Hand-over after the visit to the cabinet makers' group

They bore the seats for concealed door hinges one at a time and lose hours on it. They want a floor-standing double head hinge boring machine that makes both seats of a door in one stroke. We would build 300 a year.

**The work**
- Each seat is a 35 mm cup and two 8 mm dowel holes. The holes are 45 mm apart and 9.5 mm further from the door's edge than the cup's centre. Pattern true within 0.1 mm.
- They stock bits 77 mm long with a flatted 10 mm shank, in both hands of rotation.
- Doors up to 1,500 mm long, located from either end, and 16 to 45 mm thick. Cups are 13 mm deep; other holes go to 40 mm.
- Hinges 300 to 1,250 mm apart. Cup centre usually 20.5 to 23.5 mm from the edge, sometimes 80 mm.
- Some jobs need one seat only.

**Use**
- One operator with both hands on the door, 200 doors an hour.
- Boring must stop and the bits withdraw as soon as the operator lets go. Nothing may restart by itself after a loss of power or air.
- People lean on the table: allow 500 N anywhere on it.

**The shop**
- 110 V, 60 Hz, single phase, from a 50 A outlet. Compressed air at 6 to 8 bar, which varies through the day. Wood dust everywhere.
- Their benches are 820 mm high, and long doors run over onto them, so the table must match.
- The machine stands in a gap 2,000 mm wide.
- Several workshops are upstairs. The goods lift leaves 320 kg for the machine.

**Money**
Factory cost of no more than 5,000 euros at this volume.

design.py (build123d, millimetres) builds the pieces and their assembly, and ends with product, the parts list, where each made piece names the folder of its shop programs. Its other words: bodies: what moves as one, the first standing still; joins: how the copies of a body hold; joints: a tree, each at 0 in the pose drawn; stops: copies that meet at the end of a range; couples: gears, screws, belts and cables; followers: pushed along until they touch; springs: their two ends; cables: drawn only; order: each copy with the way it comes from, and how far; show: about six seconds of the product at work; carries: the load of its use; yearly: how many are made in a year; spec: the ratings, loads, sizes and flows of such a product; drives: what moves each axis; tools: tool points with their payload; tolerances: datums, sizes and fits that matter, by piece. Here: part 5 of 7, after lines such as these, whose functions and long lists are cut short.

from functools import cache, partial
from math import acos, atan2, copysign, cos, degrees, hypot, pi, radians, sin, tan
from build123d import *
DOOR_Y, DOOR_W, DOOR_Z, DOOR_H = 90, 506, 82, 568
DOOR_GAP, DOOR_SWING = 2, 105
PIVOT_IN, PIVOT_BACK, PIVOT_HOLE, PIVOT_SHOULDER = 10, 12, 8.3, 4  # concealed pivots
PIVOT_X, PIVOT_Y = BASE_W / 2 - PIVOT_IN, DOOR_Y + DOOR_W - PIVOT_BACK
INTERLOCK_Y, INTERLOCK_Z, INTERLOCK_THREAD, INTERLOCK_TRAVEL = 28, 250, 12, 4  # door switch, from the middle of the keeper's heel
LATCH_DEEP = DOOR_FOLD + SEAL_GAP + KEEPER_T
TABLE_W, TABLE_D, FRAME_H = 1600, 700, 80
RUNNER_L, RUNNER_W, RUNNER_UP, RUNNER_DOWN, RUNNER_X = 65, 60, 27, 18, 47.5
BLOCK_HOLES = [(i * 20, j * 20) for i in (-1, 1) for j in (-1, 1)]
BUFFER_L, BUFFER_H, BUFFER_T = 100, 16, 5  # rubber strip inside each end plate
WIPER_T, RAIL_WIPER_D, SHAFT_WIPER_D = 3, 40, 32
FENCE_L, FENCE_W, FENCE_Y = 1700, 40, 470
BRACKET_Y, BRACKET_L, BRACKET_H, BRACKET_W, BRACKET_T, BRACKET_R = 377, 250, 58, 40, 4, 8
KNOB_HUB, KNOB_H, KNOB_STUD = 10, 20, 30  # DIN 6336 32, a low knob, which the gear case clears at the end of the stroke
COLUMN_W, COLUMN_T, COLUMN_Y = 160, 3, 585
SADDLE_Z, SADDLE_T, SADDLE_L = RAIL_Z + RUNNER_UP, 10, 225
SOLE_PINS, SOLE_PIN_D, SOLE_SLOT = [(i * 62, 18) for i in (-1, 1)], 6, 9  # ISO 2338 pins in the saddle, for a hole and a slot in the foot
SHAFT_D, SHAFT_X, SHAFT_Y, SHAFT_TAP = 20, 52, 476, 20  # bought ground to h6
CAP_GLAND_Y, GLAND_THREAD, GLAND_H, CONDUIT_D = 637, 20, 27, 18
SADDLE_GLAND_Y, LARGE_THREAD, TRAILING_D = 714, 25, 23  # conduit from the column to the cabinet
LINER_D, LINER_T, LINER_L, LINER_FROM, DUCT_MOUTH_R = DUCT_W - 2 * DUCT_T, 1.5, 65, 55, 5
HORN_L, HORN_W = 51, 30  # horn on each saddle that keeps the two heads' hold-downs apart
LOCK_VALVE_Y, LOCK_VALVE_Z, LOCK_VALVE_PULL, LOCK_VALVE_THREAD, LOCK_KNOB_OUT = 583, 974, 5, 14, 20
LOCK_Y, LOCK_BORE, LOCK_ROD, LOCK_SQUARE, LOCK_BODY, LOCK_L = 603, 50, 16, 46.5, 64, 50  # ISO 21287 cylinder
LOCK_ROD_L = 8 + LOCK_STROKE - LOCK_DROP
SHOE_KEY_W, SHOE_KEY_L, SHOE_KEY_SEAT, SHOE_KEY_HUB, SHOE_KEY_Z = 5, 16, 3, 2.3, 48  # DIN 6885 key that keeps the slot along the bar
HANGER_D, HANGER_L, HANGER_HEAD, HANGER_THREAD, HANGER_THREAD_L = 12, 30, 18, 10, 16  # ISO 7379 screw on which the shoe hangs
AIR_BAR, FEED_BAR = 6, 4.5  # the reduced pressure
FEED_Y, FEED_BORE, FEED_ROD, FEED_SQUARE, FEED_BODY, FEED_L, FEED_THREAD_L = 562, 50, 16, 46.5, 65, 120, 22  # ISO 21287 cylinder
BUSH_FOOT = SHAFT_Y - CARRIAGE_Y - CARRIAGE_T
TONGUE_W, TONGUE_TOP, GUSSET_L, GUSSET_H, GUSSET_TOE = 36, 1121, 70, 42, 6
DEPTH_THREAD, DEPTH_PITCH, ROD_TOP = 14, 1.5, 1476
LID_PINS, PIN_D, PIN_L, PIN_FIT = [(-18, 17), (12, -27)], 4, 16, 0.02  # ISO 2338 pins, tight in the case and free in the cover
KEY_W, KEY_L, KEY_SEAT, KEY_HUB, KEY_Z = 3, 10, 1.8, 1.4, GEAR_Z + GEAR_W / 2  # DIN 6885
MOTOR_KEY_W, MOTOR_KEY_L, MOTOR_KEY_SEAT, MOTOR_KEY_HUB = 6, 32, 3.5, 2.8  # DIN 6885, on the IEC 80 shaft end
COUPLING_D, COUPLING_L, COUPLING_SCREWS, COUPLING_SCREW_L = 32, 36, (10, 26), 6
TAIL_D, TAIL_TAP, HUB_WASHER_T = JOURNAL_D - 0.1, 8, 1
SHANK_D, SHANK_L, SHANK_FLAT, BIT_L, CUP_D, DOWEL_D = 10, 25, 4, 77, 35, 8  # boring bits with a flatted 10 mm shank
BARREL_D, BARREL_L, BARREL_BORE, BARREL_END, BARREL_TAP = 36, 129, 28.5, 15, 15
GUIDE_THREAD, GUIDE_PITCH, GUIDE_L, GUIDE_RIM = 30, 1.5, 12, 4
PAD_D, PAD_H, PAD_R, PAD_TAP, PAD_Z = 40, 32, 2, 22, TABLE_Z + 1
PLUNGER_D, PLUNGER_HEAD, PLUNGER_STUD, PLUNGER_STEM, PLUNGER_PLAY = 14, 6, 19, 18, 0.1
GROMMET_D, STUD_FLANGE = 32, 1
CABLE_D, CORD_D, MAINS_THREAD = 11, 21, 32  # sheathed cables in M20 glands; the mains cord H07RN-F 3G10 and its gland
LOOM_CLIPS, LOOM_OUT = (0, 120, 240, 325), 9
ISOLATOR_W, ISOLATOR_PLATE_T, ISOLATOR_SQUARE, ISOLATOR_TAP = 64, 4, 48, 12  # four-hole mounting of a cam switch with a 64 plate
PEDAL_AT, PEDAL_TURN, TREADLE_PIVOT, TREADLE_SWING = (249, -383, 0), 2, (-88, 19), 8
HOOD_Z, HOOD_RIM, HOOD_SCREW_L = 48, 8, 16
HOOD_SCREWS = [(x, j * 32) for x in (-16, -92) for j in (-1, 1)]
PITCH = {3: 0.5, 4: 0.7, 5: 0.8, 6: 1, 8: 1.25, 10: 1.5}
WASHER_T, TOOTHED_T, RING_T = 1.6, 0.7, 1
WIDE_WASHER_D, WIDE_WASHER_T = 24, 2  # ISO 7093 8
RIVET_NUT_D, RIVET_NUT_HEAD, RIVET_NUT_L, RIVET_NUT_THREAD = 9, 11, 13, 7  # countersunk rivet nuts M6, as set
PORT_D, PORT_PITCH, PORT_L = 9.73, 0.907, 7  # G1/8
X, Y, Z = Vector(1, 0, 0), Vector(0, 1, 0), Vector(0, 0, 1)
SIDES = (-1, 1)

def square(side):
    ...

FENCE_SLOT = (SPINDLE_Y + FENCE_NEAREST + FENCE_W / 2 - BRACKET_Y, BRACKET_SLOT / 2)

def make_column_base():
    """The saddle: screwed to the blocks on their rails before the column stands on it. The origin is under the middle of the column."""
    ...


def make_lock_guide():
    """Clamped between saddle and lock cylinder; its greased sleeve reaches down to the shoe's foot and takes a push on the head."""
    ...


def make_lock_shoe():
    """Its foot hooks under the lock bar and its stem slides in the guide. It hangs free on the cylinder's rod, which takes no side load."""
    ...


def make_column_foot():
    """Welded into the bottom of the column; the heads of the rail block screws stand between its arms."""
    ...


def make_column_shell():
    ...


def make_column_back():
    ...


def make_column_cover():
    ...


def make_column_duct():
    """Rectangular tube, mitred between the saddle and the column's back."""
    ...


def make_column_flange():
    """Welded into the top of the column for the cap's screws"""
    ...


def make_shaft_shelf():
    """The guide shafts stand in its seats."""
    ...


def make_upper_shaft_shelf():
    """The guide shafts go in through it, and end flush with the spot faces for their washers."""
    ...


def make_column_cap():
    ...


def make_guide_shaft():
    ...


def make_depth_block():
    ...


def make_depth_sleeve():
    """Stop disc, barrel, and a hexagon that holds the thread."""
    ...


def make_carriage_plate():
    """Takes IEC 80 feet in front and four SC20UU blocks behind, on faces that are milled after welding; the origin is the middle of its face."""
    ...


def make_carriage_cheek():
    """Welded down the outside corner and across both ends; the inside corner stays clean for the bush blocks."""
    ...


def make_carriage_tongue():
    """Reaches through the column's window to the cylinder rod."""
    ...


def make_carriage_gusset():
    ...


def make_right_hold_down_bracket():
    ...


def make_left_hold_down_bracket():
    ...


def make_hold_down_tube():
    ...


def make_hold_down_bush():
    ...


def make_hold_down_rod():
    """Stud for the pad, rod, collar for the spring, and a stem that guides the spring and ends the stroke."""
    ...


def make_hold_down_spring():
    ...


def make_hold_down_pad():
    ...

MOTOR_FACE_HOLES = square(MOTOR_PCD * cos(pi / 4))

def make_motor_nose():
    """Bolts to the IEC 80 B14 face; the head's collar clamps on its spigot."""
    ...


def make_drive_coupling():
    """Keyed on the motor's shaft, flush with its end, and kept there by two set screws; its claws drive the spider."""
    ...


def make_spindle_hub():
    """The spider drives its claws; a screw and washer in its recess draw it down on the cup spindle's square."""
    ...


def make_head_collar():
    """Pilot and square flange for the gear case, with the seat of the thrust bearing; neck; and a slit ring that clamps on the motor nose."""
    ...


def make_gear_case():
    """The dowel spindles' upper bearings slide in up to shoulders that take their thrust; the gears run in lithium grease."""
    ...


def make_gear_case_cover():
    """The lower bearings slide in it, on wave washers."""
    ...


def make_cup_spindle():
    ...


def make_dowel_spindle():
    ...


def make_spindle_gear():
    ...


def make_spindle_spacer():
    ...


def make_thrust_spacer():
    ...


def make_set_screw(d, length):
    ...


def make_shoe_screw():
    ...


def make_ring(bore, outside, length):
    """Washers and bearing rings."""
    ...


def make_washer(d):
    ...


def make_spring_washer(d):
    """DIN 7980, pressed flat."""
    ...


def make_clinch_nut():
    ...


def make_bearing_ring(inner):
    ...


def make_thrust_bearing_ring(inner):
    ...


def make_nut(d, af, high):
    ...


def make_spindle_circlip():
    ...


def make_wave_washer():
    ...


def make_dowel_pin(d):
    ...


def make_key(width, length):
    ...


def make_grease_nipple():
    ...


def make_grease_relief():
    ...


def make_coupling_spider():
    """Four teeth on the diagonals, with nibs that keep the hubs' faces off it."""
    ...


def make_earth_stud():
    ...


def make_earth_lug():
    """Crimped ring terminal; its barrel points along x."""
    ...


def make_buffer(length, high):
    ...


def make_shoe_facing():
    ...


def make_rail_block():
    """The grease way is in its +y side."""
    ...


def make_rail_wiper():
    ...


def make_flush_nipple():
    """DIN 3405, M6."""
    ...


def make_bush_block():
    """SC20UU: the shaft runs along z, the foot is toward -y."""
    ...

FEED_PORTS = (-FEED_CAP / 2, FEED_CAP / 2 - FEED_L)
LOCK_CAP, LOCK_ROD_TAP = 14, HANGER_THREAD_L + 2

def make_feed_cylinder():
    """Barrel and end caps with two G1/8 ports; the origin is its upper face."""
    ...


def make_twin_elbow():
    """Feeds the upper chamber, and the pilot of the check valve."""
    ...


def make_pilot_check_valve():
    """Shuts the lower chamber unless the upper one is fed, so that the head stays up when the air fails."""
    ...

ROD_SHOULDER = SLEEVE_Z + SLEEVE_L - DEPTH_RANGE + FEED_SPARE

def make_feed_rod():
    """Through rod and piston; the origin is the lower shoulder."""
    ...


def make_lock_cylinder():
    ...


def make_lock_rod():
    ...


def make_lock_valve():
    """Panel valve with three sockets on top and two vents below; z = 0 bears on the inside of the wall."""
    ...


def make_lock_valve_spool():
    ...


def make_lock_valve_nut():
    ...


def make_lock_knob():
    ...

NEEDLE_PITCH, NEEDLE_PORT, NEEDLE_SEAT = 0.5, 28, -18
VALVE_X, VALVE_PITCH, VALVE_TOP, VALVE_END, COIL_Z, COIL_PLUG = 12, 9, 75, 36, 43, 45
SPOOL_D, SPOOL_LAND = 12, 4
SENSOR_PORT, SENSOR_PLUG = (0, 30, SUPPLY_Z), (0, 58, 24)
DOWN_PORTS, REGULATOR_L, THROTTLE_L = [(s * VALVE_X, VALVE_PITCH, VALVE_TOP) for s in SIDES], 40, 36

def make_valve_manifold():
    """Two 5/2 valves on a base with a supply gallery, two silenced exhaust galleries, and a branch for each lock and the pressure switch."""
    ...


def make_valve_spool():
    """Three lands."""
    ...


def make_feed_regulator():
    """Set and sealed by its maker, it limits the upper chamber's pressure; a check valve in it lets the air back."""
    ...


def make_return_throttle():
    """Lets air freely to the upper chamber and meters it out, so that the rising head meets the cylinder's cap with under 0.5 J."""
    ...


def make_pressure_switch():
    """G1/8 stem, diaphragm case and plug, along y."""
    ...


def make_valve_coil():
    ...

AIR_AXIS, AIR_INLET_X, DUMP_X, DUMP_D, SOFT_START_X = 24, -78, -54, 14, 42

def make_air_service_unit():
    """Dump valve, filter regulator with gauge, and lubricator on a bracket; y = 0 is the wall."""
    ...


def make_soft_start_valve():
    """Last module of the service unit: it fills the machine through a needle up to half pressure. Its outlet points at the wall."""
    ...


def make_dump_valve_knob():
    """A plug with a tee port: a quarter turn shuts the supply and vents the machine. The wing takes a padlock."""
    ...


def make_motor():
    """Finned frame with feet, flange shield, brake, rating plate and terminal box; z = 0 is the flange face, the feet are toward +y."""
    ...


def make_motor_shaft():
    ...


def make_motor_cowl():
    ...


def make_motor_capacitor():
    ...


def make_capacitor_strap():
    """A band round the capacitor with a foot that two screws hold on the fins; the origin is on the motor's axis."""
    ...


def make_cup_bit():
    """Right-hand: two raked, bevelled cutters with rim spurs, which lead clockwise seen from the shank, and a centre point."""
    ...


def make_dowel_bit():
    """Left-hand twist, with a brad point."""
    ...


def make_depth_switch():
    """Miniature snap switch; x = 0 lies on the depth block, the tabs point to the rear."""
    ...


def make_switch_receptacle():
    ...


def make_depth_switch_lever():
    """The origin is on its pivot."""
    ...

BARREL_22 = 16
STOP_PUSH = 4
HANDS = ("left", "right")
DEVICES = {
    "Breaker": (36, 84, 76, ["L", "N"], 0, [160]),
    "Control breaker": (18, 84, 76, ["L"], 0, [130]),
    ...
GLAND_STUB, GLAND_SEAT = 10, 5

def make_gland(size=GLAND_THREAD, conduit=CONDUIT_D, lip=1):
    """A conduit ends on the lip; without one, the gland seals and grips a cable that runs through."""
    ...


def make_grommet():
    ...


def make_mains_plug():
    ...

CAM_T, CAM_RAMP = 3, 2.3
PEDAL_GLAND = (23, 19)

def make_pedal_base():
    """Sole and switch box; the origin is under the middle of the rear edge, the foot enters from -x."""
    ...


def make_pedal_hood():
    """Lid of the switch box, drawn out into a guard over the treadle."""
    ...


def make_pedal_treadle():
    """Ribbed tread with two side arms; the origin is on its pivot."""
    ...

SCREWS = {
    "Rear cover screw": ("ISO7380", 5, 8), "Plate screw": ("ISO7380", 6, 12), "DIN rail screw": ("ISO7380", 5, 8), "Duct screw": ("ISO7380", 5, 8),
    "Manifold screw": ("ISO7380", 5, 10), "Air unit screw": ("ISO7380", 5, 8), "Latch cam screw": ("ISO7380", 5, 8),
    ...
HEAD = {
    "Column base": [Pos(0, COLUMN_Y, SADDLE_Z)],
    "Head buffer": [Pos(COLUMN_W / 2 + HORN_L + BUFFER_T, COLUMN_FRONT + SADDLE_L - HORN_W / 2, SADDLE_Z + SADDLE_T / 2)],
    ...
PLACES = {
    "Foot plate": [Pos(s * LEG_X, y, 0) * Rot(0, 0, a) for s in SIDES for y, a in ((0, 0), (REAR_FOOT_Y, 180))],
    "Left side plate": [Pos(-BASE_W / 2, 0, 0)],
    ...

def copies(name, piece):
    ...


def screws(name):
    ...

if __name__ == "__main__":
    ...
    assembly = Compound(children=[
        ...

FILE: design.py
        *copies("Mains gland nut", make_nut(MAINS_THREAD, 41, 7)),  # Mains gland nut
        *copies("Cable gland", make_gland(GLAND_THREAD, CABLE_D, 0)),  # Cable gland
        *copies("Cable gland nut", make_nut(GLAND_THREAD, 26, 6)),  # Cable gland nut
        *copies("Grommet", make_grommet()),  # Grommet
        *copies("Mains plug", make_mains_plug()),  # Mains plug
        *copies("Valve manifold", make_valve_manifold()),  # Valve manifold
        *copies("Valve spool", make_valve_spool()),  # Valve spool
        *copies("Valve coil", make_valve_coil()),  # Valve coil
        *copies("Feed regulator", make_feed_regulator()),  # Feed regulator
        *copies("Return throttle", make_return_throttle()),  # Return throttle
        *copies("Pressure switch", make_pressure_switch()),  # Pressure switch
        *screws("Manifold screw"),  # Manifold screw
        *copies("Air service unit", make_air_service_unit()),  # Air service unit
        *copies("Soft start valve", make_soft_start_valve()),  # Soft start valve
        *copies("Dump valve knob", make_dump_valve_knob()),  # Dump valve knob
        *screws("Air unit screw"),  # Air unit screw
        *copies("Pedal base", make_pedal_base()),  # Pedal base
        *copies("Pedal hood", make_pedal_hood()),  # Pedal hood
        *screws("Pedal hood screw"),  # Pedal hood screw
        *copies("Pedal treadle", make_pedal_treadle()),  # Pedal treadle
        *copies("Pedal gland", make_gland()),  # Pedal gland
        *copies("Column base", make_column_base()),  # Column base
        *copies("Head buffer", make_buffer(HORN_W, SADDLE_T)),  # Head buffer
        *copies("Column shell", make_column_shell()),  # Column shell
        *copies("Column foot", make_column_foot()),  # Column foot
        *copies("Column lock washer", make_spring_washer(8)),  # Column lock washer
        *screws("Column screw"),  # Column screw
        *copies("Column pin", make_dowel_pin(SOLE_PIN_D)),  # Column pin
        *copies("Column earth stud", make_earth_stud()),  # Column earth stud
        *copies("Column earth lock washer", make_ring(6.4, 11, TOOTHED_T)),  # Column earth lock washer
        *copies("Column earth lug", make_earth_lug()),  # Column earth lug
        *copies("Column earth nut", make_nut(6, 10, 5.2)),  # Column earth nut
        *copies("Column back", make_column_back()),  # Column back
        *copies("Column duct", make_column_duct()),  # Column duct
        *copies("Duct liner", make_ring(LINER_D - 2 * LINER_T, LINER_D, LINER_L)),  # Duct liner
        *copies("Column flange", make_column_flange()),  # Column flange
        *copies("Shaft shelf", make_shaft_shelf()),  # Shaft shelf
        *copies("Upper shaft shelf", make_upper_shaft_shelf()),  # Upper shaft shelf
        *copies("Column cover", make_column_cover()),  # Column cover
        *copies("Column cover nut", make_clinch_nut()),  # Column cover nut
        *screws("Column cover screw"),  # Column cover screw
        *copies("Column cap", make_column_cap()),  # Column cap
        *screws("Cap screw"),  # Cap screw
        *copies("Cap gland", make_gland()),  # Cap gland
        *copies("Column gland", make_gland(LARGE_THREAD, TRAILING_D)),  # Column gland
        *copies("Rail block", make_rail_block()),  # Rail block
        *copies("Rail wiper", make_rail_wiper()),  # Rail wiper
        *copies("Rail block nipple", make_flush_nipple()),  # Rail block nipple
        *screws("Rail block screw"),  # Rail block screw
        *copies("Lock cylinder", make_lock_cylinder()),  # Lock cylinder
        *copies("Lock rod", make_lock_rod()),  # Lock rod
        *copies("Lock guide", make_lock_guide()),  # Lock guide
        *copies("Lock shoe", make_lock_shoe()),  # Lock shoe
        *copies("Shoe key", make_key(SHOE_KEY_W, SHOE_KEY_L)),  # Shoe key
        *copies("Shoe screw", make_shoe_screw()),  # Shoe screw
        *copies("Shoe facing", make_shoe_facing()),  # Shoe facing
        *screws("Lock cylinder screw"),  # Lock cylinder screw
        *copies("Lock valve", make_lock_valve()),  # Lock valve
        *copies("Lock valve spool", make_lock_valve_spool()),  # Lock valve spool
        *copies("Lock valve nut", make_lock_valve_nut()),  # Lock valve nut
        *copies("Lock knob", make_lock_knob()),  # Lock knob
        *copies("Guide shaft", make_guide_shaft()),  # Guide shaft
        *copies("Shaft washer", make_ring(8.4, WIDE_WASHER_D, WIDE_WASHER_T)),  # Shaft washer
        *screws("Shaft screw"),  # Shaft screw
        *copies("Feed cylinder", make_feed_cylinder()),  # Feed cylinder
        *copies("Twin elbow", make_twin_elbow()),  # Twin elbow
        *copies("Pilot check valve", make_pilot_check_valve()),  # Pilot check valve
        *copies("Feed rod", make_feed_rod()),  # Feed rod
        *screws("Feed cylinder screw"),  # Feed cylinder screw
        *copies("Feed cylinder washer", make_washer(8)),  # Feed cylinder washer
        *copies("Feed cylinder lock washer", make_spring_washer(8)),  # Feed cylinder lock washer
        *copies("Rod nut", make_nut(12, 18, 10.8)),  # Rod nut
        *copies("Depth block", make_depth_block()),  # Depth block
        *screws("Depth block screw"),  # Depth block screw
        *copies("Depth sleeve", make_depth_sleeve()),  # Depth sleeve
        *copies("Depth locknut", make_nut(DEPTH_THREAD, 21, 7)),  # Depth locknut
        *copies("Depth switch", make_depth_switch()),  # Depth switch
        *copies("Depth switch lever", make_depth_switch_lever()),  # Depth switch lever
        *copies("Switch receptacle", make_switch_receptacle()),  # Switch receptacle
        *screws("Depth switch screw"),  # Depth switch screw
        *copies("Carriage plate", make_carriage_plate()),  # Carriage plate
        *copies("Carriage cheek", make_carriage_cheek()),  # Carriage cheek
        *copies("Carriage tongue", make_carriage_tongue()),  # Carriage tongue
        *copies("Carriage gusset", make_carriage_gusset()),  # Carriage gusset
        *copies("Bush block", make_bush_block()),  # Bush block
        *copies("Shaft wiper", make_ring(SHAFT_D, SHAFT_WIPER_D, WIPER_T)),  # Shaft wiper
        *copies("Bush block lock washer", make_ring(6.4, 10, TOOTHED_T)),  # Bush block lock washer
        *screws("Bush block screw"),  # Bush block screw
        *copies("Left hold down bracket", make_left_hold_down_bracket()),  # Left hold down bracket
        *copies("Right hold down bracket", make_right_hold_down_bracket()),  # Right hold down bracket
        *copies("Hold down bracket washer", make_washer(8)),  # Hold down bracket washer
        *copies("Hold down bracket lock washer", make_spring_washer(8)),  # Hold down bracket lock washer
        *screws("Hold down bracket bolt"),  # Hold down bracket bolt
        *copies("Hold down tube", make_hold_down_tube()),  # Hold down tube
        *copies("Hold down bush", make_hold_down_bush()),  # Hold down bush
        *copies("Hold down rod", make_hold_down_rod()),  # Hold down rod
        *copies("Hold down pad", make_hold_down_pad()),  # Hold down pad
        *copies("Hold down spring", make_hold_down_spring()),  # Hold down spring
        *copies("Hold down lock washer", make_spring_washer(8)),  # Hold down lock washer
        *screws("Hold down screw"),  # Hold down screw
        *copies("Motor", make_motor()),  # Motor
        *copies("Motor shaft", make_motor_shaft()),  # Motor shaft
        *copies("Motor key", make_key(MOTOR_KEY_W, MOTOR_KEY_L)),  # Motor key
        *copies("Motor cowl", make_motor_cowl()),  # Motor cowl
        *copies("Motor capacitor", make_motor_capacitor()),  # Motor capacitor
        *copies("Capacitor strap", make_capacitor_strap()),  # Capacitor strap
        *copies("Motor washer", make_washer(8)),  # Motor washer
        *screws("Motor bolt"),  # Motor bolt
        *copies("Motor nose", make_motor_nose()),  # Motor nose
        *screws("Nose screw"),  # Nose screw
        *copies("Drive coupling", make_drive_coupling()),  # Drive coupling
        *copies("Coupling set screw", make_set_screw(6, COUPLING_SCREW_L)),  # Coupling set screw
        *copies("Coupling spider", make_coupling_spider()),  # Coupling spider
        *copies("Spindle hub", make_spindle_hub()),  # Spindle hub
        *copies("Hub washer", make_ring(4.3, 12, HUB_WASHER_T)),  # Hub washer
        *screws("Hub screw"),  # Hub screw
        *copies("Head collar", make_head_collar()),  # Head collar
        *screws("Pinch screw"),  # Pinch screw
        *screws("Collar screw"),  # Collar screw
        *copies("Gear case", make_gear_case()),  # Gear case
        *copies("Gear case cover", make_gear_case_cover()),  # Gear case cover
        *screws("Gear cover screw"),  # Gear cover screw
        *copies("Cover pin", make_dowel_pin(PIN_D)),  # Cover pin
        *copies("Wave washer", make_wave_washer()),  # Wave washer
        *copies("Grease nipple", make_grease_nipple()),  # Grease nipple
        *copies("Grease relief", make_grease_relief()),  # Grease relief
        *copies("Cup spindle", make_cup_spindle()),  # Cup spindle
        *copies("Dowel spindle", make_dowel_spindle()),  # Dowel spindle
        *copies("Spindle gear", make_spindle_gear()),  # Spindle gear
        *copies("Gear key", make_key(KEY_W, KEY_L)),  # Gear key
        *copies("Spindle spacer", make_spindle_spacer()),  # Spindle spacer
        *copies("Bearing inner ring", make_bearing_ring(True)),  # Bearing inner ring
        *copies("Bearing outer ring", make_bearing_ring(False)),  # Bearing outer ring
        *copies("Thrust spacer", make_thrust_spacer()),  # Thrust spacer
        *copies("Thrust bearing inner ring", make_thrust_bearing_ring(True)),  # Thrust bearing inner ring
        *copies("Thrust bearing outer ring", make_thrust_bearing_ring(False)),  # Thrust bearing outer ring
        *copies("Spindle circlip", make_spindle_circlip()),  # Spindle circlip
        *copies("Chuck set screw", make_set_screw(5, 4)),  # Chuck set screw
        *copies("Cup bit", make_cup_bit()),  # Cup bit
        *copies("Dowel bit", make_dowel_bit()),  # Dowel bit
        *screws("Bit length screw"),  # Bit length screw
    ])


# ---------------------------------------------------------------- product
STEEL, ALUMINIUM = "mild steel S235", "aluminium 6061-T6"
WHITE, BLACK, ZINC, DARK = "#d6d4d7 paint", "black plastic", "zinc steel", "blackened steel"


def every(*names):
    return [f"{name}-{k + 1}" for name in names for k in range(len(PLACES[name]))]


def of(head, *names):
    """The copies that belong to one head."""
    return [f"{name}-{head * len(HEAD[name]) + k + 1}" for name in names for k in range(len(HEAD[name]))]


def xyz(v):
    return [round(c, 4) for c in Vector(v)]


def point(place, *local):
    return xyz((place * Pos(*local)).position if local else place.position)


def heading(place, way=Z):
    return xyz((place * Pos(way)).position - place.position)


def place_of(copy):
    name, _, number = copy.rpartition("-")
    return PLACES[name][int(number) - 1]


def made(material, finish, *names, **more):
    return {name: {"folder": name.lower().replace(" ", "_"), "material": material, "finish": finish, **more} for name in names}


def bought(what, finish, material, grams, *threads, **more):
    return {"bought": what, "finish": finish, "material": material, "grams": grams, **({"threads": list(threads)} if threads else {}), **more}


def thread(male, d, start, way, length, pitch=None):
    return {"male": male, "d": d, "pitch": pitch or PITCH[d], "from": xyz(start), "to": xyz(Vector(start) + way * length)}


ORIGIN = (0, 0, 0)
MOTOR_UNIT = "single-phase induction motor IEC 80 B34, 110 V 60 Hz 1500 W 3400 rpm, with start and run capacitors and a spring-applied 4 N m brake with hand release"
FEED_UNIT = "air cylinder ISO 21287, bore 50, stroke 75, double acting, through rod lengthened and threaded M14 x 1.5 above, ports G1/8"
LOCK_UNIT = "air cylinder ISO 21287, bore 50, stroke 5, double acting, rod tapped M10, with push-in fittings"
LOCK_VALVE_UNIT = "push-pull 5/2 air valve with detent, panel mounted"
SPEED_UNIT = "one-way needle valve for 6 mm tube, panel mounted"
SWITCH_UNIT = "roller lever limit switch 24 V 5 A"
RAIL_UNIT = "supported round linear guide SBR25 x 1600 with SBR25UU blocks"
BUSH_UNIT = "linear ball bearing block SC20UU"
BEARING_UNIT = "deep groove ball bearing 6900 2RS, 10 x 22 x 6, contact seals on both sides"
THRUST_UNIT = "double row angular contact ball bearing 3200 2RS, 10 x 30 x 14"
VALVE_UNIT = "two 5/2 solenoid air valves, spring return, on a manifold with silencers"
SERVICE_UNIT = "air filter regulator lubricator G1/4 with gauge, lockable dump valve and soft start valve, 10 bar"

INTERLOCK_UNIT = "door interlock limit switch with sprung plunger, 2 contacts, 24 V 3 A"
SELECTOR_UNIT = "selector switch 22 mm, three positions with detents"
EMERGENCY_UNIT = "emergency stop switch 22 mm, latching mushroom 40"
LAMP_UNIT = "LED pilot lamp 22 mm, red, 24 V 0.5 W"
ISOLATOR_UNIT = "lockable rotary handle with detents, on a plate 64 x 64 for four screws"
LATCH_UNIT = "flush cabinet latch 90 x 31 with key lock and friction spring"
PEDAL_UNIT = "hooded foot switch, 2 make contacts, 24 V 5 A, spring return"
BARREL_THREAD = thread(True, 22, ORIGIN, -Z, BARREL_22, 1)
BLOCK_THREAD = thread(False, 22, ORIGIN, -Z, BARREL_22, 1)
PORT_THREAD = thread(True, PORT_D, ORIGIN, -Y, PORT_L, PORT_PITCH)
GLAND = bought("cable gland M20 x 1.5 for 18 mm conduit", BLACK, "PA6", 14, thread(True, GLAND_THREAD, ORIGIN, -Z, GLAND_STUB, 1.5))
LARGE_GLAND = bought("cable gland M25 x 1.5 for 23 mm conduit", BLACK, "PA6", 18, thread(True, LARGE_THREAD, ORIGIN, -Z, GLAND_STUB, 1.5))
BIT_THREAD = thread(False, 5, (0, 0, SHANK_L), -Z, 10)
DARK_SCREWS = ("Pinch screw", "Collar screw", "Gear cover screw", "Bush block screw", "Feed cylinder screw", "Bit length screw")
LOCKED = dict.fromkeys(("Rail screw", "Rail block screw", "Lock cylinder screw", "Cap screw", "Shaft screw", "Depth block screw", "Motor bolt",
                        "Nose screw", "Collar screw", "Gear cover screw", "Bit length screw", "Latch cam screw", "Frame bolt", "Lock bar screw",
                        "Hub screw"), " with thread lock")
SCREW_FINISH = {"Depth switch screw": "brass", **dict.fromkeys(DARK_SCREWS, DARK)}

pieces = {
    **made(STEEL, WHITE, "Foot plate", "Left side plate", "Right side plate", "Left inner plate", "Right inner plate", "Leg front",
           "Left leg back", "Right leg back", "Leg floor", "Front panel", "Cabinet floor", "Rear panel", "Rear cover", "Door", "Door stiffener",
           "Hinge lug", "Door keeper", "Door rebate", "Door stay", "Plate standoff", "Gland plate", "Leg roof", "Frame cleat", "Beam flange",
           "Front tube", "Table rib", "Rail beam", "Beam web", "Worktop bearer", "Table end", "Rail end plate", "Fence bracket", "Stop finger",
           "Column base", "Column foot", "Column shell", "Column back", "Column duct", "Column flange", "Shaft shelf", "Column cover", "Column cap",
           "Carriage plate", "Carriage cheek", "Carriage tongue", "Carriage gusset", "Left hold down bracket", "Right hold down bracket",
           "Upper shaft shelf"),
    **made(STEEL, ZINC, "Lock bar"),
    **made("galvanised steel DX51D", ZINC, "Mounting plate"),
    **made("aluminium 5052-H32", "#a4a5a5 paint", "Legend plate"),
    **made("phenolic laminate", "#3b3b3d plastic", "Worktop"),
    **made("aluminium 6063-T6", "aluminium", "Fence"),
    **made("stainless steel 304", "stainless steel", "Fence rule", "Setback scale"),
    **made("free-cutting steel 11SMnPb30", ZINC, "Stop body"),
    **made("brass C360", "brass", "Finger bush"),
    **made("hardened shaft steel", "steel", "Guide shaft"),
    **made("steel C45", DARK, "Depth block", "Depth sleeve", "Drive coupling", "Spindle hub", "Spindle spacer", "Thrust spacer", "Lock shoe"),
    **made("alloy steel 42CrMo4", "steel", "Cup spindle", "Dowel spindle"),
    **made("case-hardening steel 16MnCr5", "steel", "Spindle gear"),
    **made(ALUMINIUM, "aluminium", "Motor nose", "Head collar", "Lock guide"),
    **made(ALUMINIUM, "black anodised", "Gear case", "Gear case cover"),
    **made(ALUMINIUM, "aluminium", "Hold down tube", threads=[thread(False, GUIDE_THREAD, ORIGIN, Z, BARREL_TAP, GUIDE_PITCH)]),
    **made("acetal (POM)", "white plastic", "Hold down bush", threads=[thread(True, GUIDE_THREAD, ORIGIN, Z, GUIDE_L, GUIDE_PITCH)]),
    **made("steel C45", "chrome", "Hold down rod", threads=[thread(True, 8, ORIGIN, -Z, PLUNGER_STUD)]),
    **made("PA6 cast", "white plastic", "Hold down pad", threads=[thread(False, 8, (0, 0, PAD_H), -Z, PAD_TAP)]),
    **made("spring steel", "steel", "Hold down spring"),
    **{name: {"bought": f"{standard} M{d}x{length}{LOCKED.get(name, '')}", "finish": SCREW_FINISH.get(name, ZINC)}
       for name, (standard, d, length) in SCREWS.items()},
    "Door washer": bought("nylon washer 8.4 x 15 x 2", "white plastic", "PA6", 0.3),
    **{name: bought("large washer ISO 7093 8.4 x 24 x 2", ZINC, "steel", 6.2) for name in ("Frame washer", "Shaft washer")},
    "Hub washer": bought("large washer ISO 7093 4.3 x 12 x 1", ZINC, "steel", 0.8),
    "Lock spacer": bought("spacer sleeve 6.6 x 12 x 12", ZINC, "steel", 7.4),
    "Roof nut": bought("weld nut DIN 929 M8", "steel", STEEL, 6, thread(False, 8, ORIGIN, Z, 6.5)),
    **{name: {"bought": "ISO7089 M8"} for name in ("Rail end washer", "Feed cylinder washer", "Hold down bracket washer", "Motor washer")},
    **{name: {"bought": "ISO7089 M6"} for name in ("Fence bracket washer", "Fence washer", "Knob washer", "Plate washer")},
    **{name: {"bought": "CLINCH M5"} for name in ("Rear panel nut", "Floor nut", "Air unit nut", "Plate nut", "Gland plate nut", "Column cover nut")},
    "Worktop rivet nut": bought("knurled rivet nut M6, countersunk", ZINC, "steel", 4, thread(False, 6, (0, 0, -RIVET_NUT_L), Z, RIVET_NUT_THREAD),
                                set=True),
    **{name: bought("spring lock washer DIN 7980 8", ZINC, "spring steel", 1.1)
       for name in ("Hold down bracket lock washer", "Hold down lock washer", "Column lock washer", "Feed cylinder lock washer")},
    "Finger lock washer": bought("spring lock washer DIN 7980 6", ZINC, "spring steel", 0.6),
    "Finger washer": bought("heavy washer DIN 7349 6.4 x 17 x 3", ZINC, "steel", 4.6),
    "Bush block lock washer": bought("serrated safety lock washer 6.4 x 10", DARK, "spring steel", 0.25),
    "Coupling set screw": {"bought": "ISO4026 M6x6 with thread lock", "finish": DARK},
    "Chuck set screw": {"bought": "ISO4026 M5x4", "finish": DARK},
    "Rod nut": {"bought": "ISO4032 M12x1.25 with thread lock"},
    "Depth locknut": {"bought": "ISO4035 M14x1.5"},
    **{name: {"bought": "ISO4032 M6"} for name in ("Earth nut", "Column earth nut")},
    "Bearing inner ring": bought(BEARING_UNIT, "steel", "bearing steel 100Cr6", 3),
    "Bearing outer ring": bought(BEARING_UNIT, "steel", "bearing steel 100Cr6", 7),
    "Thrust bearing inner ring": bought(THRUST_UNIT, "steel", "bearing steel 100Cr6", 16),
    "Thrust bearing outer ring": bought(THRUST_UNIT, "steel", "bearing steel 100Cr6", 35),
    "Door pivot screw": bought("shoulder screw 8 x 4, M6, with thread lock", ZINC, "steel", 9, thread(True, 6, (0, 0, -PIVOT_SHOULDER), -Z, 10)),
    "Cover pin": {"bought": f"ISO2338 {PIN_D}x{PIN_L}"},
    "Column pin": {"bought": f"ISO2338 {SOLE_PIN_D}x{PIN_L}"},
    "Wave washer": bought("wave spring washer 21.5 x 17.5 x 0.2 for bearing preload, 40 N", DARK, "spring steel", 0.2, flexible=True),
    "Gear key": bought("parallel key DIN 6885 A 3 x 3 x 10", "steel", "steel", 0.7),
    "Shoe key": bought("parallel key DIN 6885 A 5 x 5 x 16", "steel", "steel", 2.9),
    "Motor key": bought("parallel key DIN 6885 A 6 x 6 x 32", "steel", "steel", 8.7),
    "Spindle circlip": bought("circlip DIN 471 10 x 1", DARK, "spring steel", 0.4, flexible=True),
    "Grease nipple": bought("grease nipple M6", ZINC, "steel", 3, thread(True, 6, ORIGIN, -Z, 6)),
    "Grease relief": bought("grease relief fitting M6, opens at 0.1 bar", ZINC, "steel", 3, thread(True, 6, ORIGIN, -Z, 6)),
    "Coupling spider": bought("jaw coupling spider, size 14, polyurethane 98 Shore A, 12.5 N m", "red rubber", "rubber PU", 4),
    "Rail block nipple": bought("flush grease nipple DIN 3405 M6", ZINC, "steel", 2, thread(True, 6, ORIGIN, -Z, 6)),
    **{name: bought("toothed lock washer DIN 6797 A 6.4", ZINC, "spring steel", 0.35) for name in ("Earth lock washer", "Column earth lock washer")},
    **{name: bought("weld stud M6 x 16", "copper", STEEL, 4, thread(True, 6, (0, 0, STUD_FLANGE), Z, 15))
       for name in ("Earth stud", "Column earth stud")},
    "Earth lug": bought("crimp ring terminal M6, 10 mm2", "copper", "copper", 2.5),
    "Column earth lug": bought("crimp ring terminal M6, 4 mm2", "copper", "copper", 2.5),
    "Traverse buffer": bought("self-adhesive rubber buffer strip 100 x 16 x 5", "black rubber", "rubber NBR", 10),
    "Head buffer": bought("self-adhesive rubber buffer strip 30 x 10 x 5", "black rubber", "rubber NBR", 2),
    "Door seal": bought("self-adhesive semi-closed cell EPDM foam strip 10 x 6, 5 kPa at 50%", "black rubber", "foam", 12),
    "Hinge seal": bought("self-adhesive semi-closed cell EPDM foam strip 20 x 25, 5 kPa at 50%", "black rubber", "foam", 37),
    "Pivot seal": bought("self-adhesive EPDM foam pad, 3 thick", "black rubber", "foam", 0.3),
    "Duct liner": bought("rubber cable sleeve 26 x 1.5 x 65", "black rubber", "rubber EPDM", 10),
    "Loom clip": bought("self-adhesive cable clip 13", BLACK, "PA6", 1.7),
    "Slot nut": bought("slot nut I8 M6", ZINC, "steel", 12, thread(False, 6, (0, 0, 2), -Z, 8)),
    "Star knob": bought("star knob DIN 6336 32 with stud M6 x 30", BLACK, "PA6", 18, thread(True, 6, ORIGIN, -Z, KNOB_STUD)),
    "Traverse rail": bought(RAIL_UNIT, "chrome", "steel", 8400),
    "Rail block": bought(RAIL_UNIT, "aluminium", "aluminium", 450, *[thread(False, 8, (x, y, RUNNER_UP), -Z, 12) for x, y in BLOCK_HOLES],
                         thread(False, 6, (0, RUNNER_W / 2, 0), -Y, 7)),
    "Rail wiper": bought(RAIL_UNIT, "black rubber", "rubber NBR", 2),
    "Shaft wiper": bought(BUSH_UNIT, "black rubber", "rubber NBR", 2),
    "Bush block": bought(BUSH_UNIT, "aluminium", "aluminium", 270, *[thread(False, 6, (x, -BUSH_FOOT, z), Y, 14) for x, z in BLOCK_HOLES]),
    "Feed cylinder": bought(FEED_UNIT, "aluminium", "aluminium", 750, *[thread(False, 8, (x, y, 0), -Z, 16) for x, y in square(FEED_SQUARE)],
                            *[thread(False, PORT_D, (0, FEED_BODY / 2, z), -Y, PORT_L + 1.5, PORT_PITCH) for z in FEED_PORTS]),
    "Twin elbow": bought("push-in twin banjo elbow G1/8 for 6 mm tube", "brass", "brass", 45, PORT_THREAD),
    "Pilot check valve": bought("pilot operated check valve G1/8 for 6 mm tube, 10 bar", "brass", "brass", 42, PORT_THREAD),
    "Feed rod": bought(FEED_UNIT, "steel", "steel", 620, thread(True, 12, ORIGIN, -Z, FEED_THREAD_L, 1.25),
                       thread(True, DEPTH_THREAD, (0, 0, ROD_SHOULDER - TONGUE_TOP), Z, ROD_TOP - ROD_SHOULDER, DEPTH_PITCH)),
    "Lock cylinder": bought(LOCK_UNIT, "aluminium", "aluminium", 420, *[thread(False, 8, (x, y, 0), Z, 16) for x, y in square(LOCK_SQUARE)]),
    "Lock rod": bought(LOCK_UNIT, "steel", "steel", 160, thread(False, HANGER_THREAD, (0, 0, -LOCK_ROD_L), Z, LOCK_ROD_TAP)),
    "Shoe screw": bought("shoulder screw ISO 7379 12 x 30, M10, with thread lock", DARK, "steel", 53,
                         thread(True, HANGER_THREAD, (0, 0, -HANGER_L), -Z, HANGER_THREAD_L)),
    "Shoe facing": bought("moulded brake lining strip 32 x 7 x 2, friction 0.4", "#4a4038 plastic", "bakelite", 0.8),
    "Lock valve": bought(LOCK_VALVE_UNIT, "aluminium", "aluminium", 110, thread(True, LOCK_VALVE_THREAD, ORIGIN, Z, 14, 1)),
    "Lock valve spool": bought(LOCK_VALVE_UNIT, "steel", "aluminium", 10, thread(True, 6, (0, 0, LOCK_KNOB_OUT), Z, 8)),
    "Lock valve nut": bought("flanged panel nut M14 x 1", DARK, "steel", 8, thread(False, LOCK_VALVE_THREAD, ORIGIN, Z, 9.5, 1)),
    "Lock knob": bought("mushroom knob 22, M6", BLACK, "bakelite", 6, thread(False, 6, ORIGIN, Z, 10)),
    "Speed valve": bought(SPEED_UNIT, "brass", "brass", 60, thread(True, 12, ORIGIN, Z, 10, 1), thread(False, 6, (0, 0, 10), -Z, 18, NEEDLE_PITCH)),
    "Speed needle": bought(SPEED_UNIT, "brass", "brass", 8, thread(True, 6, (0, 0, -12), Z, 25, NEEDLE_PITCH)),
    **{name: bought("panel nut M12 x 1", "brass", "brass", 2.6, thread(False, 12, ORIGIN, Z, 4, 1))
       for name in ("Speed valve nut", "Door switch nut")},
    "Valve manifold": bought(VALVE_UNIT, "aluminium", "aluminium", 560,
                             *[thread(True, 8, (s * VALVE_X, -VALVE_END, COIL_Z), -Y, 30, 0.75) for s in SIDES],
                             *[thread(False, PORT_D, port, -Z, PORT_L + 1.5, PORT_PITCH) for port in DOWN_PORTS],
                             thread(False, PORT_D, SENSOR_PORT, -Y, PORT_L + 1.5, PORT_PITCH)),
    "Pressure switch": bought("air pressure switch G1/8, 10 bar, 2 contacts that open under 4.5 bar, 24 V 2 A, with plug", BLACK, "brass", 110,
                              PORT_THREAD),
    "Feed regulator": bought(f"in-line air pressure regulator G1/8, 10 bar, preset to {FEED_BAR} bar, with return check", "aluminium", "aluminium",
                             30, PORT_THREAD, thread(False, PORT_D, (0, REGULATOR_L, 0), -Y, PORT_L + 1.5, PORT_PITCH)),
    "Return throttle": bought("one-way flow control fitting G1/8 for 6 mm tube, with locking screw, 10 bar", "brass", "brass", 30, PORT_THREAD),
    "Valve spool": bought(VALVE_UNIT, "steel", "aluminium", 5),
    "Valve coil": bought("solenoid coil 24 V 3 W with plug and nut", BLACK, "PA6", 60, thread(False, 8, ORIGIN, -Y, 32, 0.75)),
    "Air service unit": bought(SERVICE_UNIT, "aluminium", "aluminium", 650, thread(False, 13.16, (AIR_INLET_X, AIR_AXIS, 0), X, 13, 1.337)),
    "Soft start valve": bought(SERVICE_UNIT, "aluminium", "aluminium", 90),
    "Dump valve knob": bought(SERVICE_UNIT, "red plastic", "acetal (POM)", 10),
    "Motor": bought(MOTOR_UNIT, "#b2b3b5 paint", "aluminium", 12700, *[thread(False, 6, (x, y, 0), Z, 12) for x, y in MOTOR_FACE_HOLES]),
    "Motor shaft": bought(MOTOR_UNIT, "steel", "steel", 3000),
    "Motor cowl": bought(MOTOR_UNIT, "#c2c3c5 paint", "steel", 450),
    "Motor capacitor": bought(MOTOR_UNIT, "#666a6e plastic", "PP", 190),
    "Capacitor strap": bought(MOTOR_UNIT, "brass", "steel", 45),
    "Cup bit": bought("carbide hinge boring bit 35 x 77, right-hand, shank 10 with flat", DARK, "steel", 85, BIT_THREAD),
    "Dowel bit": bought("carbide dowel drill 8 x 77, left-hand, shank 10 with flat", "#c8473b paint", "steel", 24, BIT_THREAD),
    "Depth switch": bought(SWITCH_UNIT, BLACK, "PBT-GF30", 7),
    "Depth switch lever": bought(SWITCH_UNIT, "steel", "stainless steel 304", 1),
    "Switch receptacle": bought("insulated flat receptacle 4.8", "#2f6fd6 plastic", "PVC", 0.8),
    "Selector bezel": bought(SELECTOR_UNIT, "chrome", "PA6", 18, BARREL_THREAD),
    "Selector knob": bought(SELECTOR_UNIT, BLACK, "PA6", 6),
    "Emergency stop bezel": bought(EMERGENCY_UNIT, "chrome", "PA6", 18, BARREL_THREAD),
    "Emergency stop button": bought(EMERGENCY_UNIT, "#b52631 plastic", "PA6", 14),
    "Selector contact block": bought("switch contact block with collar, 3 contacts, one shut in each position, 24 V 5 A", BLACK, "PA6", 45,
                                     BLOCK_THREAD),
    "Contact block": bought("switch contact block with collar, 2 break contacts, 24 V 5 A", BLACK, "PA6", 35, BLOCK_THREAD),
    "Door switch": bought(INTERLOCK_UNIT, "red plastic", "PA6", 35, thread(True, INTERLOCK_THREAD, ORIGIN, Z, 16, 1)),
    "Door switch plunger": bought(INTERLOCK_UNIT, "steel", "steel", 10),
    "Pilot lamp": bought(LAMP_UNIT, BLACK, "PA6", 18, BARREL_THREAD, thread(True, 20, (0, 0, 8), Z, 5, 1)),
    "Pilot lamp lens": bought(LAMP_UNIT, "#a01c28 plastic", "PC", 4, thread(False, 20, (0, 0, 8), Z, 5, 1)),
    "Lamp nut": bought("panel nut M22 x 1", BLACK, "PA6", 2.7, thread(False, 22, ORIGIN, Z, 8, 1)),
    "Isolator bezel": bought(ISOLATOR_UNIT, "yellow plastic", "PA6", 30),
    "Isolator knob": bought(ISOLATOR_UNIT, "red plastic", "PA6", 8),
    "Isolator switch": bought("main switch, 2 poles, 250 V 63 A, for four screws on a 48 square", BLACK, "PA6", 220,
                              *[thread(False, 4, (x, y, 0), -Z, ISOLATOR_TAP) for x, y in square(ISOLATOR_SQUARE)]),
    "DIN rail": bought("DIN rail 35 x 7.5 x 380", ZINC, "steel", 130),
    "Wiring duct": bought("slotted wiring duct 40 x 60 x 380", "grey plastic", "PVC", 110),
    "Duct lid": bought("snap-on lid for wiring duct 40 x 380", "grey plastic", "PVC", 35),
    "Control breaker": bought("circuit breaker, 1 pole, 250 V 4 A, curve C", "white plastic", "PA6", 115),
    "Return timer": bought("on-delay timer relay 24 V, 0.05 to 3 s, 2 changeover contacts", "grey plastic", "PA6", 80),
    "Breaker": bought("circuit breaker, 2 poles, 250 V 50 A, curve D", "white plastic", "PA6", 240),
    "Motor breaker": bought("circuit breaker, 1 pole, 250 V 32 A, curve C", "white plastic", "PA6", 115),
    "Contactor": bought("contactor 32 A, coil 24 V, with an auxiliary make contact and a mirror contact", "grey plastic", "PA6", 530),
    "Control supply": bought("power supply 110 V to 24 V 60 W", "grey plastic", "PC", 330),
    "Safety relay": bought("safety relay 24 V 2 W, two channels, start circuit, 2 make contacts", "yellow plastic", "PA6", 260),
    "Overload relay": bought("thermal overload relay 17 to 25 A, hand reset, on rail base", "grey plastic", "PA6", 190),
    "Terminal strip": bought("terminal strip, 28 ways, 4 mm2", "grey plastic", "PA6", 260),
    "Earth terminal": bought("earth terminal block, 4 ways, 10 mm2", "green plastic", "PA6", 110),
    "Cap gland": GLAND,
    "Leg gland": GLAND,
    "Column gland": LARGE_GLAND,
    "Panel gland": LARGE_GLAND,
    "Panel gland nut": bought("gland locknut M25 x 1.5", BLACK, "PA6", 3, thread(False, LARGE_THREAD, ORIGIN, Z, 6, 1.5)),
    "Mains gland": bought("cable gland M32 x 1.5 with cord grip, for 18 to 25 mm, IP68", BLACK, "PA6", 30,
                          thread(True, MAINS_THREAD, ORIGIN, -Z, GLAND_STUB, 1.5)),
    "Mains gland nut": bought("gland locknut M32 x 1.5", BLACK, "PA6", 5, thread(False, MAINS_THREAD, ORIGIN, Z, 7, 1.5)),
    "Cable gland": {**GLAND, "bought": "cable gland M20 x 1.5 with cord grip, for 7 to 13 mm, IP68"},
    "Pedal gland": GLAND,
    **{name: bought("gland locknut M20 x 1.5", BLACK, "PA6", 2, thread(False, GLAND_THREAD, ORIGIN, Z, 6, 1.5))
       for name in ("Leg gland nut", "Cable gland nut")},
    "Grommet": bought("rubber grommet for hole 32, sheet 2.5", "black rubber", "rubber", 4),
    "Mains plug": bought("mains plug 125 V 50 A with earth", BLACK, "PA6", 250),
    "Latch body": bought(LATCH_UNIT, BLACK, "PA6", 40),
    "Latch handle": bought(LATCH_UNIT, BLACK, "zinc", 45, thread(False, 5, (0, 0, -LATCH_DEEP - CAM_T), Z, 12)),
    "Latch cam": bought("latch cam 45, square 8", ZINC, "steel", 20),
    "Pedal base": bought(PEDAL_UNIT, "#58595b paint", "aluminium", 420,
                         thread(False, GLAND_THREAD, (PEDAL_GLAND[0] - GLAND_H, 0, PEDAL_GLAND[1]), -X, 14, 1.5),
                         *[thread(False, 4, (x, y, HOOD_Z), -Z, 10) for x, y in HOOD_SCREWS]),
    "Pedal hood": bought(PEDAL_UNIT, "#e88a0c paint", "aluminium", 230),
    "Pedal treadle": bought(PEDAL_UNIT, "#58595b paint", "aluminium", 110),
}

bodies = {"frame": ["Rail beam-1"]}
joins, joints, stops, couples, followers, springs, drives, tools = ([] for _ in range(8))


def join(how, first, *others):
    joins.extend([other, first, how] for other in others)


def joint(name, kind, on, moves, members, axis=Z, **more):
    """The members become a body, which moves at the first one's origin along or about that one's axis."""
    place = place_of(members[0])
    bodies[moves] = members
    joints.append({"name": name, "type": kind, "on": on, "moves": moves, "at": point(place), "axis": heading(place, axis), **more})


def stop(name, value, *between):
    stops.append({"joint": name, "at": value, "between": list(between)})


def turns(mm, pitch):
    return 360 * mm / pitch


def on_both(values):
    """The same values for the joints of both heads."""
    return {f"{hand} {name}": value for hand in HANDS for name, value in values.items()}


def bearing_sets(head, k):
    """Spacer, inner ring and outer ring under the gear of a head's k-th spindle, and those over it."""
    small = list(zip(*[of(head, name) for name in ("Spindle spacer", "Bearing inner ring", "Bearing outer ring")]))
    return small[k], small[k + 2] if k else of(head, "Thrust spacer", "Thrust bearing inner ring", "Thrust bearing outer ring")


# MIG welds of the cabinet, and of the table frame, which is relieved and milled on its own before it is bolted on
for n, hand in enumerate(("Left", "Right")):
    outer, inner, back, front = f"{hand} side plate-1", f"{hand} inner plate-1", f"{hand} leg back-1", f"Leg front-{n + 1}"
    floor, roof, feet = f"Leg floor-{n + 1}", f"Leg roof-{n + 1}", every("Foot plate")[2 * n:2 * n + 2]
    join("weld", inner, front, back, floor, roof, *feet, "Front panel-1", "Cabinet floor-1", "Rear panel-1")
    join("weld", outer, front, back, floor, roof, *feet)
    join("weld", front, feet[0])  # three stitches, 25 long, at both ends and in the middle; the beads are left out
    join("weld", roof, *every("Roof nut")[2 * n:2 * n + 2])
    join("weld", f"Worktop bearer-{n + 1}", "Beam flange-1", *every("Table rib")[n:n + 2])
    join("weld", f"Table end-{n + 1}", "Front tube-1", "Rail beam-1", *every("Beam flange"))
    join("weld", f"Beam web-{n + 1}", "Rail beam-1", *every("Beam flange"))
join("weld", "Cabinet floor-1", "Front panel-1", "Rear panel-1")
join("weld", "Right inner plate-1", *every("Plate standoff"), "Earth stud-1", "Earth stud-3")
join("weld", "Right side plate-1", *every("Hinge lug", "Door keeper", "Door rebate"))
join("weld", "Door-1", *every("Door stiffener", "Door stay"), "Earth stud-2")  # the door's own four corners are welded shut with these
join("weld", "Rail beam-1", *every("Beam flange"))
join("weld", "Beam flange-1", *every("Table rib"), *every("Frame cleat")[1::2])
join("weld", "Front tube-1", *every("Table rib"), *every("Frame cleat")[::2])
join("press", "Rear panel-1", *every("Rear panel nut"))
join("press", "Cabinet floor-1", *every("Floor nut"))
join("press", "Left leg back-1", *every("Air unit nut"))
join("press", "Mounting plate-1", *every("Plate nut"))
join("press", "Right inner plate-1", *every("Gland plate nut"))
for tube, nut in zip(3 * ["Front tube-1"] + every("Table rib"), every("Worktop rivet nut")):
    join("stake", tube, nut)
for lug, seal in zip(every("Hinge lug"), every("Pivot seal")):
    join("glue", lug, seal)
join("glue", "Door keeper-1", "Door seal-1")
join("glue", "Door seal-1", *every("Door rebate"))
join("glue", "Right side plate-1", "Hinge seal-1")
join("glue", "Front panel-1", "Legend plate-1", *every("Loom clip")[:len(LOOM_CLIPS)])
join("glue", "Cabinet floor-1", *every("Loom clip")[len(LOOM_CLIPS):])
join("glue", "Fence-1", "Fence rule-1")
join("snap", "Door-1", "Latch body-1")
for duct, lid in zip(every("Wiring duct"), every("Duct lid")):
    join("snap", duct, lid)
for name, (*_, row, _) in DEVICES.items():
    join("snap", f"DIN rail-{row + 1}", *every(name))

# Set once with a tool, and so no joints: the fence brackets' height, each head's turn in its collar, the bits' length, the throttles
FENCE_RANGE = [BRACKET_Y + end - FENCE_Y for end in FENCE_SLOT]
joint("fence setback", "slide", "frame", "fence", every("Fence", "Fence rule", "Fence screw", "Fence washer") + ["Slot nut-1", "Slot nut-2"], Y,
      range=FENCE_RANGE, holds_by=["Fence washer-1", "Fence bracket-1"])  # both fence screws are slackened first
for end in FENCE_RANGE:
    stop("fence setback", end, "Fence screw-1", "Fence bracket-1")
DOOR_BOND = ["Earth stud-2", "Earth lock washer-2", "Earth lug-3", "Earth nut-2"]
joint("door", "hinge", "frame", "door", every("Door", "Door stiffener", "Door stay", "Latch body") + DOOR_BOND, range=[0, DOOR_SWING],
      at=[PIVOT_X, PIVOT_Y, DOOR_Z], after={"latch": 90}, holds_by="hand")
stop("door", 0, "Door-1", "Door seal-1")
stop("door", DOOR_SWING, "Door stay-1", "Door rebate-1")
joint("latch", "hinge", "door", "latch", every("Latch handle", "Latch cam", "Latch cam screw"), range=[0, 90],
      holds_by=["Latch handle-1", "Latch body-1"])
# The treadle keeps no setting: a spring inside the pedal lifts it. Pedal and plug lie loose on the floor, yet count with the frame
joint("pedal", "hinge", "frame", "treadle", ["Pedal treadle-1"], -Y, range=[0, TREADLE_SWING], holds_by=["Pedal treadle-1", "Pedal base-1"])
joint("emergency stop", "slide", "frame", "emergency button", ["Emergency stop button-1"], -Z, range=[0, STOP_PUSH],
      holds_by=["Emergency stop button-1", "Emergency stop bezel-1"])
joint("isolator", "hinge", "frame", "isolator knob", ["Isolator knob-1"], range=[0, 90], holds_by=["Isolator knob-1", "Isolator bezel-1"])
joint("dump valve", "hinge", "frame", "dump valve knob", ["Dump valve knob-1"], range=[0, 90], holds_by=["Dump valve knob-1", "Air service unit-1"])
joint("door switch", "slide", "frame", "door switch plunger", ["Door switch plunger-1"], range=[0, INTERLOCK_TRAVEL])
followers.append({"joint": "door switch", "between": ["Door switch plunger-1", "Door-1"], "toward": 1})

# Each head runs to the buffer on its own end plate, and to the other head when that stands at the far end
TRAVERSE_END = TABLE_W / 2 - BUFFER_T - RUNNER_X - RUNNER_L / 2
CLOSEST = COLUMN_W + 2 * (HORN_L + BUFFER_T)
FINGER_PIVOT = ("Finger bush", "Finger washer", "Finger lock washer", "Finger pivot screw")
NEEDLE_OPEN = turns(4, NEEDLE_PITCH)
MOTOR_WATTS, MOTOR_RPM = 1500, 3400
BORING_THRUST, HOLD_FORCE = 450, 150  # three bits in chipboard, an estimate; the limit for one hold-down at the greatest depth
MOTOR_TORQUE = round(MOTOR_WATTS / (MOTOR_RPM * pi / 30), 1)
FEED_FORCE, LIFT_FORCE, LOCK_FORCE, PILOT_FORCE = [int(bar / 10 * pi / 4 * (bore ** 2 - rod ** 2)) for bar, bore, rod in (
    (FEED_BAR, FEED_BORE, FEED_ROD), (AIR_BAR, FEED_BORE, FEED_ROD), (AIR_BAR, LOCK_BORE, LOCK_ROD), (AIR_BAR, SPOOL_D, 0))]
